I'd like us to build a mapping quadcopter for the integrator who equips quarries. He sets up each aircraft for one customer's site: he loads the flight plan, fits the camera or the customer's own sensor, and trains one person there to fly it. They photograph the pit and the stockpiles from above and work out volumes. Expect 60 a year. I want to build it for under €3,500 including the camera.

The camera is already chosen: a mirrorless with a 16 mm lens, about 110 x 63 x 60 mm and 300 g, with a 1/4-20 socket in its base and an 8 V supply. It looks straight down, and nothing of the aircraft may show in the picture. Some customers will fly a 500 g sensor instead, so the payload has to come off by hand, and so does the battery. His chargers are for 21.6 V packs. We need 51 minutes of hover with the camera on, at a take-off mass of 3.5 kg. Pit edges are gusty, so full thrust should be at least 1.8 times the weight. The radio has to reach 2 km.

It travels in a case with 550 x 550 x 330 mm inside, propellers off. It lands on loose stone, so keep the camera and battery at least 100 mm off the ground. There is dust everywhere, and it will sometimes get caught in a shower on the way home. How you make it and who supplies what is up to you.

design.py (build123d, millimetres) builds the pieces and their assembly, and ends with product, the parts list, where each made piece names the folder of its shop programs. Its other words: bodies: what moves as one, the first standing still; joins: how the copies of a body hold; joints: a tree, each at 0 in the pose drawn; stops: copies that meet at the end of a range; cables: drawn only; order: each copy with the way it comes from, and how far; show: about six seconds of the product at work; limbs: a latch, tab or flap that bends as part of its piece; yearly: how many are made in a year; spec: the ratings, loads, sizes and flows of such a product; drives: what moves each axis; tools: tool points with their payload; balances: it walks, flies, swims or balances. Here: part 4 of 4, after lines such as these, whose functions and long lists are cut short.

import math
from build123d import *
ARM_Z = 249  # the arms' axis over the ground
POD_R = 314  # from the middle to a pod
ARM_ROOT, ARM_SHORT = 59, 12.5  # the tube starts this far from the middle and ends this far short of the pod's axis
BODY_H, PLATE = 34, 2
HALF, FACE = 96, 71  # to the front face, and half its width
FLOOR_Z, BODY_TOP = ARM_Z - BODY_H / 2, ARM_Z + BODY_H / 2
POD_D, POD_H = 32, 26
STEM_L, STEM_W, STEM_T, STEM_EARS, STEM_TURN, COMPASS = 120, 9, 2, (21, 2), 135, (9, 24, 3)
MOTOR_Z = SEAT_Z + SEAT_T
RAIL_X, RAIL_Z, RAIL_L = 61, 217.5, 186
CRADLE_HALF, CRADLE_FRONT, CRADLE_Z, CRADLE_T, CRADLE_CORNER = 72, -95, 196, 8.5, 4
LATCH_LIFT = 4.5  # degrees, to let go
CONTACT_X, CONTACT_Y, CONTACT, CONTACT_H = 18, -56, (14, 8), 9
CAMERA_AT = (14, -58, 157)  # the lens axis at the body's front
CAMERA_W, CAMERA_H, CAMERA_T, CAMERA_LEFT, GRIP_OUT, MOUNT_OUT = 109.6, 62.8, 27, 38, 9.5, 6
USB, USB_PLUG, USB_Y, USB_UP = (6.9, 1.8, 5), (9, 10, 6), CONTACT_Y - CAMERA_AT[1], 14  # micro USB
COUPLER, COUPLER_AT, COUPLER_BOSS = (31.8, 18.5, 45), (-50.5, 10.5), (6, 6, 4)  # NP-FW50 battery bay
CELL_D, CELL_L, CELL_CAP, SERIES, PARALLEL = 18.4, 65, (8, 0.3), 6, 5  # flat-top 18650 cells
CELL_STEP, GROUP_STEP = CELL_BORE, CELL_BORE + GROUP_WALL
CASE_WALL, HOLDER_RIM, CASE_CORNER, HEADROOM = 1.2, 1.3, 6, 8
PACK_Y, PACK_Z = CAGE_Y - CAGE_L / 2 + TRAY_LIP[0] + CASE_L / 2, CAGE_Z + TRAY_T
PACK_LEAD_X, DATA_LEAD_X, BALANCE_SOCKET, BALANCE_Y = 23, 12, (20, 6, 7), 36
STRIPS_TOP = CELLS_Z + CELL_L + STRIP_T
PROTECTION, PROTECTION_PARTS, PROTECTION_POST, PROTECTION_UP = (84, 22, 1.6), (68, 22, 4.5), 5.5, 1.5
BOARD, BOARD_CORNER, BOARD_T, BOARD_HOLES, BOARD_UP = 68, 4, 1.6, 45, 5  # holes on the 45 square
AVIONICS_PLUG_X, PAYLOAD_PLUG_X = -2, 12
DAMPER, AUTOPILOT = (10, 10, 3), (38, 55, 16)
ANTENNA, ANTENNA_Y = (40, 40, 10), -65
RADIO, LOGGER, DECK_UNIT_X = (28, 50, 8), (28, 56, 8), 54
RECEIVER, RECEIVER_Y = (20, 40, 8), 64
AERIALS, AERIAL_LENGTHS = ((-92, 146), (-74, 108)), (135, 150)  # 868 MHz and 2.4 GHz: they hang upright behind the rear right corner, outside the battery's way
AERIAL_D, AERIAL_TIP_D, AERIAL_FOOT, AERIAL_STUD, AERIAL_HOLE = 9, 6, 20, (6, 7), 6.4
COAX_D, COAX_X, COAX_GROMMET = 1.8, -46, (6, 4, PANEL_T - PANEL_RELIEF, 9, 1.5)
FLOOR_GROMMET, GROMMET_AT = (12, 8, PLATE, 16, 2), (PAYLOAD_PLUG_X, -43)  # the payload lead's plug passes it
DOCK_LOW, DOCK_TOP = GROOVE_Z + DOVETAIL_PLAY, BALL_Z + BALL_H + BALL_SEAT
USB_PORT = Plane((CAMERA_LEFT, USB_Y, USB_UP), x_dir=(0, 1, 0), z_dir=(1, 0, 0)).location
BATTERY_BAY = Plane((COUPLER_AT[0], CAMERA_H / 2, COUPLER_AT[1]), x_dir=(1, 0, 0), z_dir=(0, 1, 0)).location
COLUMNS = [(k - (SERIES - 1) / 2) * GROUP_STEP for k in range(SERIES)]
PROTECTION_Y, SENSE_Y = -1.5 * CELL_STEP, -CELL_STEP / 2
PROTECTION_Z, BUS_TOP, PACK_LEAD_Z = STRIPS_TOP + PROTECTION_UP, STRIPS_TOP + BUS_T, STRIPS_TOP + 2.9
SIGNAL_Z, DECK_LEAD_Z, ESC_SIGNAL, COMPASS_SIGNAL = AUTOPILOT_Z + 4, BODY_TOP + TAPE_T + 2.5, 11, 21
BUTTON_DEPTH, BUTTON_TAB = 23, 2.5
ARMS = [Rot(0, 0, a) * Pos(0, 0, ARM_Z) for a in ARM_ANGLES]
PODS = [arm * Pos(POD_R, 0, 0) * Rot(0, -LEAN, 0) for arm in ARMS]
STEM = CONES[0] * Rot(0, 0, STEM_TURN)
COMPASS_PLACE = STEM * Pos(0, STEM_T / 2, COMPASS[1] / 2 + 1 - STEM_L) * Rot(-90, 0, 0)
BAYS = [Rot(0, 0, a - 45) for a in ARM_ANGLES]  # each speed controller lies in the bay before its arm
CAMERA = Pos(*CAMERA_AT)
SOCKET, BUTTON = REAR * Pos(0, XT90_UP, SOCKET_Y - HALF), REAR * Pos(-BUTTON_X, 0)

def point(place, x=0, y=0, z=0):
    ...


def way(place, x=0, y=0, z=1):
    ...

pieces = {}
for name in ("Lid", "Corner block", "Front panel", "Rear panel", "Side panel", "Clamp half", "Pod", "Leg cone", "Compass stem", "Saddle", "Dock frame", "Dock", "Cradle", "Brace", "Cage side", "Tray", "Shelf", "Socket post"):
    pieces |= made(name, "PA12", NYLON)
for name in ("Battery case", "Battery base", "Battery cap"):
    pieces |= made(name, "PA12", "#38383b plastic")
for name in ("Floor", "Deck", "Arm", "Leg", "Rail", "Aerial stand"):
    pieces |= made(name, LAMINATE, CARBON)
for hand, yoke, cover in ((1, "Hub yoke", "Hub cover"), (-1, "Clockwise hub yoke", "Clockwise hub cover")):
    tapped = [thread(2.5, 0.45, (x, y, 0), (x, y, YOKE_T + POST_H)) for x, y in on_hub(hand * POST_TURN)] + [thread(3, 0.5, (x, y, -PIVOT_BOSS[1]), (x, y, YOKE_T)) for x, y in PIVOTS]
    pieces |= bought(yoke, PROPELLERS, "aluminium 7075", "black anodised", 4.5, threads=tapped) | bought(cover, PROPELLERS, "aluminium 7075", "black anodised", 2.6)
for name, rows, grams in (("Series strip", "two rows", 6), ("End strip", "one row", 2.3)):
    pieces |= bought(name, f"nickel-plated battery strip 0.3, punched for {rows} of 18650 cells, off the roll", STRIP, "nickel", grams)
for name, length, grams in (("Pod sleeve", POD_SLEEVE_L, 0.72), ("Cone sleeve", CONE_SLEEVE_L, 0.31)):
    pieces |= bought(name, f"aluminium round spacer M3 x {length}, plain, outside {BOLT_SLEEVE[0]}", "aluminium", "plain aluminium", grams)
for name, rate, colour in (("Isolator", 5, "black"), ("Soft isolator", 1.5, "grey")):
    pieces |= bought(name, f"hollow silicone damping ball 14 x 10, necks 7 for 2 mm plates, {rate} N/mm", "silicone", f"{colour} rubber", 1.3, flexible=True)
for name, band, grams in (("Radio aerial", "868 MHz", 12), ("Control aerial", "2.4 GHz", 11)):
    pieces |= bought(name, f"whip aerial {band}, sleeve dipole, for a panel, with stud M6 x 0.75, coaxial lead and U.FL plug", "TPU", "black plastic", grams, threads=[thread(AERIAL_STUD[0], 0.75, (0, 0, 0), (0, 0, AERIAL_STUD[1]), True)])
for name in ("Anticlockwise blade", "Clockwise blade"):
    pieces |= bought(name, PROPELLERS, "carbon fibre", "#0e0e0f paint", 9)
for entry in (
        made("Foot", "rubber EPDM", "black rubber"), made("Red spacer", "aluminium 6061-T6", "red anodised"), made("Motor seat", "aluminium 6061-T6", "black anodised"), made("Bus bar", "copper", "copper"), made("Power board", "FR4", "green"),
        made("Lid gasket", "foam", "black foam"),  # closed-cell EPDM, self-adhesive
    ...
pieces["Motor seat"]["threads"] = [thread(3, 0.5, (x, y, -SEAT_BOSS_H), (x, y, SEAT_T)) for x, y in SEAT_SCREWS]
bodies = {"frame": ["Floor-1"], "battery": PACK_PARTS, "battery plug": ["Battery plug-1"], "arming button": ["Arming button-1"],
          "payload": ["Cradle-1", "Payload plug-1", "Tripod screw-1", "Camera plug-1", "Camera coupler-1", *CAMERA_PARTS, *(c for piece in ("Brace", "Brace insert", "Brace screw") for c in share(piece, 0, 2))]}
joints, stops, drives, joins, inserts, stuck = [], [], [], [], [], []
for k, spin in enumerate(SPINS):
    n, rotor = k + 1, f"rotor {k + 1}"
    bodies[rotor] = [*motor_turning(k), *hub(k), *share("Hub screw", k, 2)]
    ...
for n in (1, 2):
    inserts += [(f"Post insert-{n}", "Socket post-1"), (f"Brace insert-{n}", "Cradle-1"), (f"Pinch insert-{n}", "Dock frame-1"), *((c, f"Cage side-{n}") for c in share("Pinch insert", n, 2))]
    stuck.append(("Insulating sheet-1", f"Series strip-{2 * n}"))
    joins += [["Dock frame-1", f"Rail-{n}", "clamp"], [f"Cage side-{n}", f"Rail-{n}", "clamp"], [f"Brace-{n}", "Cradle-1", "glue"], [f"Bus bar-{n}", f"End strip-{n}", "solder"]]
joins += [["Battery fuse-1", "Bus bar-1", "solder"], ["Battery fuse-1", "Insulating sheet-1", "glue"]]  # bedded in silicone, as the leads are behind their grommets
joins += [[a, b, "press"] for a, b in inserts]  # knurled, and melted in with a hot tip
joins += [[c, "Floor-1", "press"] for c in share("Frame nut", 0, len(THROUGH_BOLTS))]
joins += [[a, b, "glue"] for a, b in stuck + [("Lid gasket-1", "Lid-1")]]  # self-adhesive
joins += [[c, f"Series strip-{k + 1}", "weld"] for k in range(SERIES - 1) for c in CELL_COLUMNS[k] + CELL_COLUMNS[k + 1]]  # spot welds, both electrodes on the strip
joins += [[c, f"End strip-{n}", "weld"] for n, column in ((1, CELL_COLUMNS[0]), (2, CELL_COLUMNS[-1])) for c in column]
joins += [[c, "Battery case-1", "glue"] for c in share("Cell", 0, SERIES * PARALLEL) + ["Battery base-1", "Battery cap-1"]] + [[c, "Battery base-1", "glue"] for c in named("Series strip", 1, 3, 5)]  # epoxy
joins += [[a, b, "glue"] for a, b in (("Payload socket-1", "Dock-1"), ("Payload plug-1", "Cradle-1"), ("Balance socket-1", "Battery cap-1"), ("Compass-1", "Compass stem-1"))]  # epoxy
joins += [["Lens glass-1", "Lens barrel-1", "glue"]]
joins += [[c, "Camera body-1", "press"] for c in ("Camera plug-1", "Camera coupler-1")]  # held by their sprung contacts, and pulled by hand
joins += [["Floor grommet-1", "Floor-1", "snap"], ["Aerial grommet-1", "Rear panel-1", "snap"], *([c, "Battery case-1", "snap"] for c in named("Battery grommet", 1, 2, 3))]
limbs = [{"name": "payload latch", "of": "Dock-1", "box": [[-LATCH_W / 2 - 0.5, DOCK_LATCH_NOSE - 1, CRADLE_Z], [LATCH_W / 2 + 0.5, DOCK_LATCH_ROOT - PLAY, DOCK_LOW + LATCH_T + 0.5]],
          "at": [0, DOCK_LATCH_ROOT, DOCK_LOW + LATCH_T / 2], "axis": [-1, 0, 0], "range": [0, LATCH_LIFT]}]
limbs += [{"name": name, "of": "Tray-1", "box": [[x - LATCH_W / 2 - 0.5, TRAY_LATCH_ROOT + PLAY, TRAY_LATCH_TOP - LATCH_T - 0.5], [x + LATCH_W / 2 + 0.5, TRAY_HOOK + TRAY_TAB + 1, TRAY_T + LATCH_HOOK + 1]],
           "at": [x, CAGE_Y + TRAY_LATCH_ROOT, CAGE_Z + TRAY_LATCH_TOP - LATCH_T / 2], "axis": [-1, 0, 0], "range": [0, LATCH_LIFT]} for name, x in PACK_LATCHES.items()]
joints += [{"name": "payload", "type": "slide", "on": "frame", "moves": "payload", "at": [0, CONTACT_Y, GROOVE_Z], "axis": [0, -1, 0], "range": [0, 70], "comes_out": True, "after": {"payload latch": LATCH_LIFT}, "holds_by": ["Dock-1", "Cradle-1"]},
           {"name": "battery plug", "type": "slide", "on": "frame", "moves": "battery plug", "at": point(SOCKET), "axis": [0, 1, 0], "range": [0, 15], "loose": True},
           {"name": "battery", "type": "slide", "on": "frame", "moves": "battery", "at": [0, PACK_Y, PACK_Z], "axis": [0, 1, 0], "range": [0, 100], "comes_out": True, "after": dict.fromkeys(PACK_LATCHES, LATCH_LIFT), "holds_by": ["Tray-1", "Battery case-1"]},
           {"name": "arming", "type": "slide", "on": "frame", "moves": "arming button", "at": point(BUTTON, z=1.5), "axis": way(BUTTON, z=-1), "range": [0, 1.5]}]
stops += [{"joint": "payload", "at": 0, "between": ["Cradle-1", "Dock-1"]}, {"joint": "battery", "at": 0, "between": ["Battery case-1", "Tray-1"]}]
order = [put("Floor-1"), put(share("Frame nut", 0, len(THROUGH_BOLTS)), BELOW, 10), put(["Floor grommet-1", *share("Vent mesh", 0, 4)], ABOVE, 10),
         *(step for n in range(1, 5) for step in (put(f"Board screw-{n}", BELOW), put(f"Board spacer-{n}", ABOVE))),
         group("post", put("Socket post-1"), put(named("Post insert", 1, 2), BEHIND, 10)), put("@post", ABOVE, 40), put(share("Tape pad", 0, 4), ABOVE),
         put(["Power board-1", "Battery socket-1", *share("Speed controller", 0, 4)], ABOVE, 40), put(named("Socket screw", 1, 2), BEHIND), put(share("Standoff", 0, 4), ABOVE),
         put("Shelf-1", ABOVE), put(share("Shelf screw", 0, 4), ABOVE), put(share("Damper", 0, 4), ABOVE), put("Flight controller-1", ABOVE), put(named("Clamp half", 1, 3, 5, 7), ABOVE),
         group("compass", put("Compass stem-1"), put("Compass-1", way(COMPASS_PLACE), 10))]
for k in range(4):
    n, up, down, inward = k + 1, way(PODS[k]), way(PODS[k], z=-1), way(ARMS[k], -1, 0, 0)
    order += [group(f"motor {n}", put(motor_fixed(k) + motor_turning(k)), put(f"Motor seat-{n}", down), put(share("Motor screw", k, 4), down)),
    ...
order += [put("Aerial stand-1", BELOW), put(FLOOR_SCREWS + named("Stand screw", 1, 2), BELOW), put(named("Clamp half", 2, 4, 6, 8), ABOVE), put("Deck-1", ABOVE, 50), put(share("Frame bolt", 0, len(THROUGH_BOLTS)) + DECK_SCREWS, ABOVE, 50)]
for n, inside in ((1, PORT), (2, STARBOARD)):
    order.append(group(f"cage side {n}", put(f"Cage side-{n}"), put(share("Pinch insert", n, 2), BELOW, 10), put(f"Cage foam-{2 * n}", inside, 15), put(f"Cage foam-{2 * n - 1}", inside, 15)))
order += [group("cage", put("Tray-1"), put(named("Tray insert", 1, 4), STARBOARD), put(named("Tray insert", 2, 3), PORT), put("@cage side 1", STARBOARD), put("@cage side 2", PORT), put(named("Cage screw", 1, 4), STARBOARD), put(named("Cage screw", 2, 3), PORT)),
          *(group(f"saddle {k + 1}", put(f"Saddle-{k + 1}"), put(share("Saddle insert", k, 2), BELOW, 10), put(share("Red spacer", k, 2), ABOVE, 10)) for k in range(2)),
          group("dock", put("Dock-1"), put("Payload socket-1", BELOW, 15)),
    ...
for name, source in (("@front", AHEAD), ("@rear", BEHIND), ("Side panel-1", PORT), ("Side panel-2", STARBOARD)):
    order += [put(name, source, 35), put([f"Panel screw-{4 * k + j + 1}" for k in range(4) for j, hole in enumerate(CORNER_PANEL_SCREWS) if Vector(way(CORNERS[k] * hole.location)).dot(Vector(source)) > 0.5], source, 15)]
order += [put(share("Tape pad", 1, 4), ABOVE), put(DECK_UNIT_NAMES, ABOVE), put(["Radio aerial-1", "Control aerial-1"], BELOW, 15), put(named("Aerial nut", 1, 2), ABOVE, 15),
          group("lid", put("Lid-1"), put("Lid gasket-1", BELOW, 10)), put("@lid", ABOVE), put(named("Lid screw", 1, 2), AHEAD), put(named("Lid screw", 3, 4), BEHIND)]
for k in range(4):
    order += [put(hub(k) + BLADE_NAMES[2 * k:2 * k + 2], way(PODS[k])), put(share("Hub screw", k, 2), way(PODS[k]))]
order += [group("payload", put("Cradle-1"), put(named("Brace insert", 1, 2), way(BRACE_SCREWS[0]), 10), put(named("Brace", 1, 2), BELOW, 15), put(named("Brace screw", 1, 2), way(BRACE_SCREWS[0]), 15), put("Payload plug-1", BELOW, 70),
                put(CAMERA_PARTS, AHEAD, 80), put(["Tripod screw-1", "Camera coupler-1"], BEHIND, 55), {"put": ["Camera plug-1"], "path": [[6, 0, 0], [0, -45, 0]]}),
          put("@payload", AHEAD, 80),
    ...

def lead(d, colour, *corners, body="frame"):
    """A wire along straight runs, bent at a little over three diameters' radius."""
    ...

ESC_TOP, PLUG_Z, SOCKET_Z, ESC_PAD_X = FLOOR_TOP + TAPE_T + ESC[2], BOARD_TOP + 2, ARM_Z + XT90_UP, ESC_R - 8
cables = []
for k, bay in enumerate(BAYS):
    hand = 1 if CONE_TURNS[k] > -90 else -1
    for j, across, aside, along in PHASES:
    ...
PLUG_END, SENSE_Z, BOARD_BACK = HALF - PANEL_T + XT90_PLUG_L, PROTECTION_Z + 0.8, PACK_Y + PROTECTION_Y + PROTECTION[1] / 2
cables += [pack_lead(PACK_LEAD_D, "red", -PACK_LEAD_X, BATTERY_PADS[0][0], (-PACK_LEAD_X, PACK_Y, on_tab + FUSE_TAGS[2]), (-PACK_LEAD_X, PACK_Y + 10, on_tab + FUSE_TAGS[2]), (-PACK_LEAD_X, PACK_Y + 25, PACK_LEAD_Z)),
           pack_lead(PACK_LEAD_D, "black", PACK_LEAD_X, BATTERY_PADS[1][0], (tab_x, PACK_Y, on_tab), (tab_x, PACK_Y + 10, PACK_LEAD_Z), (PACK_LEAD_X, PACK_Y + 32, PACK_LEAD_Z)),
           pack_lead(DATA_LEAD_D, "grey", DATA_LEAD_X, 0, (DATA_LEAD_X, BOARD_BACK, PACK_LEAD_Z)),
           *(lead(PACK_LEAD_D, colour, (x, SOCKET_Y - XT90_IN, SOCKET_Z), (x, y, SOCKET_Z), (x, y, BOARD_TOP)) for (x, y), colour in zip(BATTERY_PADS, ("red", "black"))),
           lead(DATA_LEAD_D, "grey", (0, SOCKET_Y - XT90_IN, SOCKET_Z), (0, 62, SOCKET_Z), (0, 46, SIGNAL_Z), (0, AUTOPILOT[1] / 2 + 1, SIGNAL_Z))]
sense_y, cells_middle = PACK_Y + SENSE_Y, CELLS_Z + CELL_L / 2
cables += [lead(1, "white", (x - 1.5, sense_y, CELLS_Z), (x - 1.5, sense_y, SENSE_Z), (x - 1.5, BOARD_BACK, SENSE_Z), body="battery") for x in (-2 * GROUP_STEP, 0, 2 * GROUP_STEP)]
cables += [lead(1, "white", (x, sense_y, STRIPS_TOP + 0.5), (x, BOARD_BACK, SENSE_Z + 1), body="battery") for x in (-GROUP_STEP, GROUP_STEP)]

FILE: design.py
cables += [lead(1.6, "white", (x, sense_y, BUS_TOP + 0.8), (math.copysign(PROTECTION[0] / 2, x), PACK_Y + PROTECTION_Y + 6, SENSE_Z), body="battery") for x in (COLUMNS[0], COLUMNS[-1])]
for x, y, column in ((0, PACK_Y - SENSE_Y, 2), (1.5, sense_y, 3), (1 - 2 * GROUP_STEP, sense_y, 1)):  # three thermistors, each glued to a cell of the middle row
    axis = Vector(COLUMNS[column], PACK_Y, cells_middle)
    bead = axis + (Vector(x, y, cells_middle) - axis).normalized() * (CELL_D / 2 + 0.5)
    cables.append(lead(1, "yellow", bead, (x, y, cells_middle + 20), (x, y, SENSE_Z), (x, BOARD_BACK, SENSE_Z), body="battery"))
stud_top, riser = FLOOR_Z - PLATE + AERIAL_STUD[1], HALF - 9.5
for (x, y), lane, out, on_deck in ((AERIALS[0], COAX_X - 1, HALF + 24, [(COAX_X - 1, RADIO[1] / 2)]), (AERIALS[1], COAX_X + 1, HALF + 10, [(COAX_X + 1, RECEIVER_Y + 8), (-RECEIVER[0] / 2, RECEIVER_Y + 8)])):
    level = ARM_Z + (lane < COAX_X) * 2 - 1
    cables.append(lead(COAX_D, "black", (x, y, stud_top), (x, y, level), (COAX_X, out, level), (COAX_X, HALF - 3, level), (lane, riser, level), (lane, riser, DECK_LEAD_Z), *((*spot, DECK_LEAD_Z) for spot in on_deck)))
cables += [lead(1.2, "yellow", point(BUTTON, -x, 0, -BUTTON_DEPTH), point(BUTTON, -x, 0, -BUTTON_DEPTH - 6), (ESC_SIGNAL + x / 2, 46, SIGNAL_Z), (ESC_SIGNAL + x / 2, AUTOPILOT[1] / 2 + 1, SIGNAL_Z)) for x in (-BUTTON_TAB, BUTTON_TAB)]
LOOP_Z, CAMERA_LEAD_Z, COUPLER_OUT = RAIL_Z + 5, CRADLE_Z - 7.5, point(CAMERA * BATTERY_BAY, 0, -COUPLER_BOSS[1] / 2, COUPLER_BOSS[2] / 2)
cables += [lead(3, "white", (-6, BOARD_BACK, PACK_LEAD_Z), (-6, PACK_Y + BALANCE_Y - BALANCE_SOCKET[1] / 2, STRIPS_TOP + HEADROOM - 3), body="battery"),
           lead(2.5, "red", (AVIONICS_PLUG_X, -BOARD / 2, PLUG_Z), (AVIONICS_PLUG_X, GROMMET_AT[1] - 1, PLUG_Z), (AVIONICS_PLUG_X, GROMMET_AT[1] - 1, SIGNAL_Z), (AVIONICS_PLUG_X, -AUTOPILOT[1] / 2 - 1, SIGNAL_Z)),
           lead(2, "black", (PAYLOAD_PLUG_X, -BOARD / 2, PLUG_Z), (*GROMMET_AT, PLUG_Z), (*GROMMET_AT, LOOP_Z), (-19, -44, LOOP_Z), (-19, -57, LOOP_Z), (CONTACT_X, CONTACT_Y, LOOP_Z), (CONTACT_X, CONTACT_Y, DOCK_LOW + CONTACT_H)),
           lead(2, "black", (CONTACT_X + 4, CONTACT_Y, CRADLE_Z), (CONTACT_X + 4, CONTACT_Y, CAMERA_LEAD_Z), (CAMERA_AT[0] + CAMERA_LEFT + USB_PLUG[2] / 2, CONTACT_Y, CAMERA_LEAD_Z), point(CAMERA * USB_PORT, 0, USB_PLUG[1] / 2, USB_PLUG[2] / 2), body="payload"),
           lead(2, "red", (CONTACT_X - 4, CONTACT_Y, CRADLE_Z), (CONTACT_X - 4, CONTACT_Y, CAMERA_LEAD_Z), (COUPLER_OUT[0], CONTACT_Y, CAMERA_LEAD_Z), (*COUPLER_OUT[:2], CAMERA_LEAD_Z), COUPLER_OUT, body="payload"),
           lead(2, "grey", point(COMPASS_PLACE, 0, -COMPASS[1] / 2, COMPASS[2] / 2), point(STEM, 0, (STEM_T + COMPASS[2]) / 2, POD_H / 2), point(ARMS[0], POD_R - 30, 2.5, 1), point(ARMS[0], ARM_ROOT + 30, 0, 3.5),
                point(BAYS[0], 37, 37, ARM_Z + 3.5), point(BAYS[0], 31, COMPASS_SIGNAL, SIGNAL_Z), point(BAYS[0], AUTOPILOT[0] / 2 + 1, COMPASS_SIGNAL, SIGNAL_Z)),
           lead(2, "black", (0, -AUTOPILOT[1] / 2 - 1, DECK_LEAD_Z - 0.7), (0, ANTENNA_Y + ANTENNA[1] / 2 + 1, DECK_LEAD_Z)),
           *(lead(1.2, colour, (x, AUTOPILOT[1] / 2 + 1, DECK_LEAD_Z - 0.7), (x, RECEIVER_Y - RECEIVER[1] / 2 - 1, DECK_LEAD_Z)) for x, colour in ((-1.3, "black"), (0, "red"), (1.3, "white"))),
           *(lead(2, "black", (side * (AUTOPILOT[0] / 2 + 1), 0, DECK_LEAD_Z - 0.7), (side * (DECK_UNIT_X - RADIO[0] / 2 - 1), 0, DECK_LEAD_Z)) for side in (-1, 1)),
           lead(1.8, "grey", (ANTENNA[0] / 2, -49, DECK_LEAD_Z), (DECK_UNIT_X - 7, -49, DECK_LEAD_Z), (DECK_UNIT_X - 7, -LOGGER[1] / 2, DECK_LEAD_Z))]

LATCHES, FOLDS = [limb["name"] for limb in limbs], [f"blade {j}" for j in range(1, 9)]
product = {
    "name": "Mapping quadcopter",
    "yearly": 60,
    "pieces": pieces,
    "bodies": bodies,
    "joins": joins,
    "joints": joints,
    "stops": stops,
    "limbs": limbs,
    "drives": drives,
    "tools": [{"on": "Cradle-1", "at": list(CAMERA_AT), "payload_kg": 0.5}],  # the rated sensor, which takes the place of the camera drawn
    "balances": True,  # it flies
    "cables": cables,
    "order": order,
    "show": [{"move": {**dict.fromkeys(LATCHES, LATCH_LIFT), "battery plug": 15}, "seconds": 0.2}, {"move": {"payload": 40, "battery": 25, **dict.fromkeys(FOLDS, -80)}, "seconds": 0.8},
             {"move": {"payload": 0, "battery": 0, **dict.fromkeys(FOLDS, 0)}, "seconds": 0.8}, {"move": {**dict.fromkeys(LATCHES, 0), "battery plug": 0}, "seconds": 0.2},
             {"move": {"arming": 1.5}, "seconds": 0.2}, {"move": {"arming": 0}, "seconds": 0.2}, {"move": {f"rotor {n}": 2880 for n in range(1, 5)}, "seconds": 4, "steady": True}],
    "spec": {"grams": 3500, "volts": 21.6, "watts": 400, "run_hours": 0.85, "mates": [["Camera body-1", "1/4-20"]],
             "loads": [{"on": f"Motor seat-{k + 1}", "newtons": 17.5, "way": way(pod), "at": point(pod, z=MOTOR_Z)} for k, pod in enumerate(PODS)]},  # full thrust
}
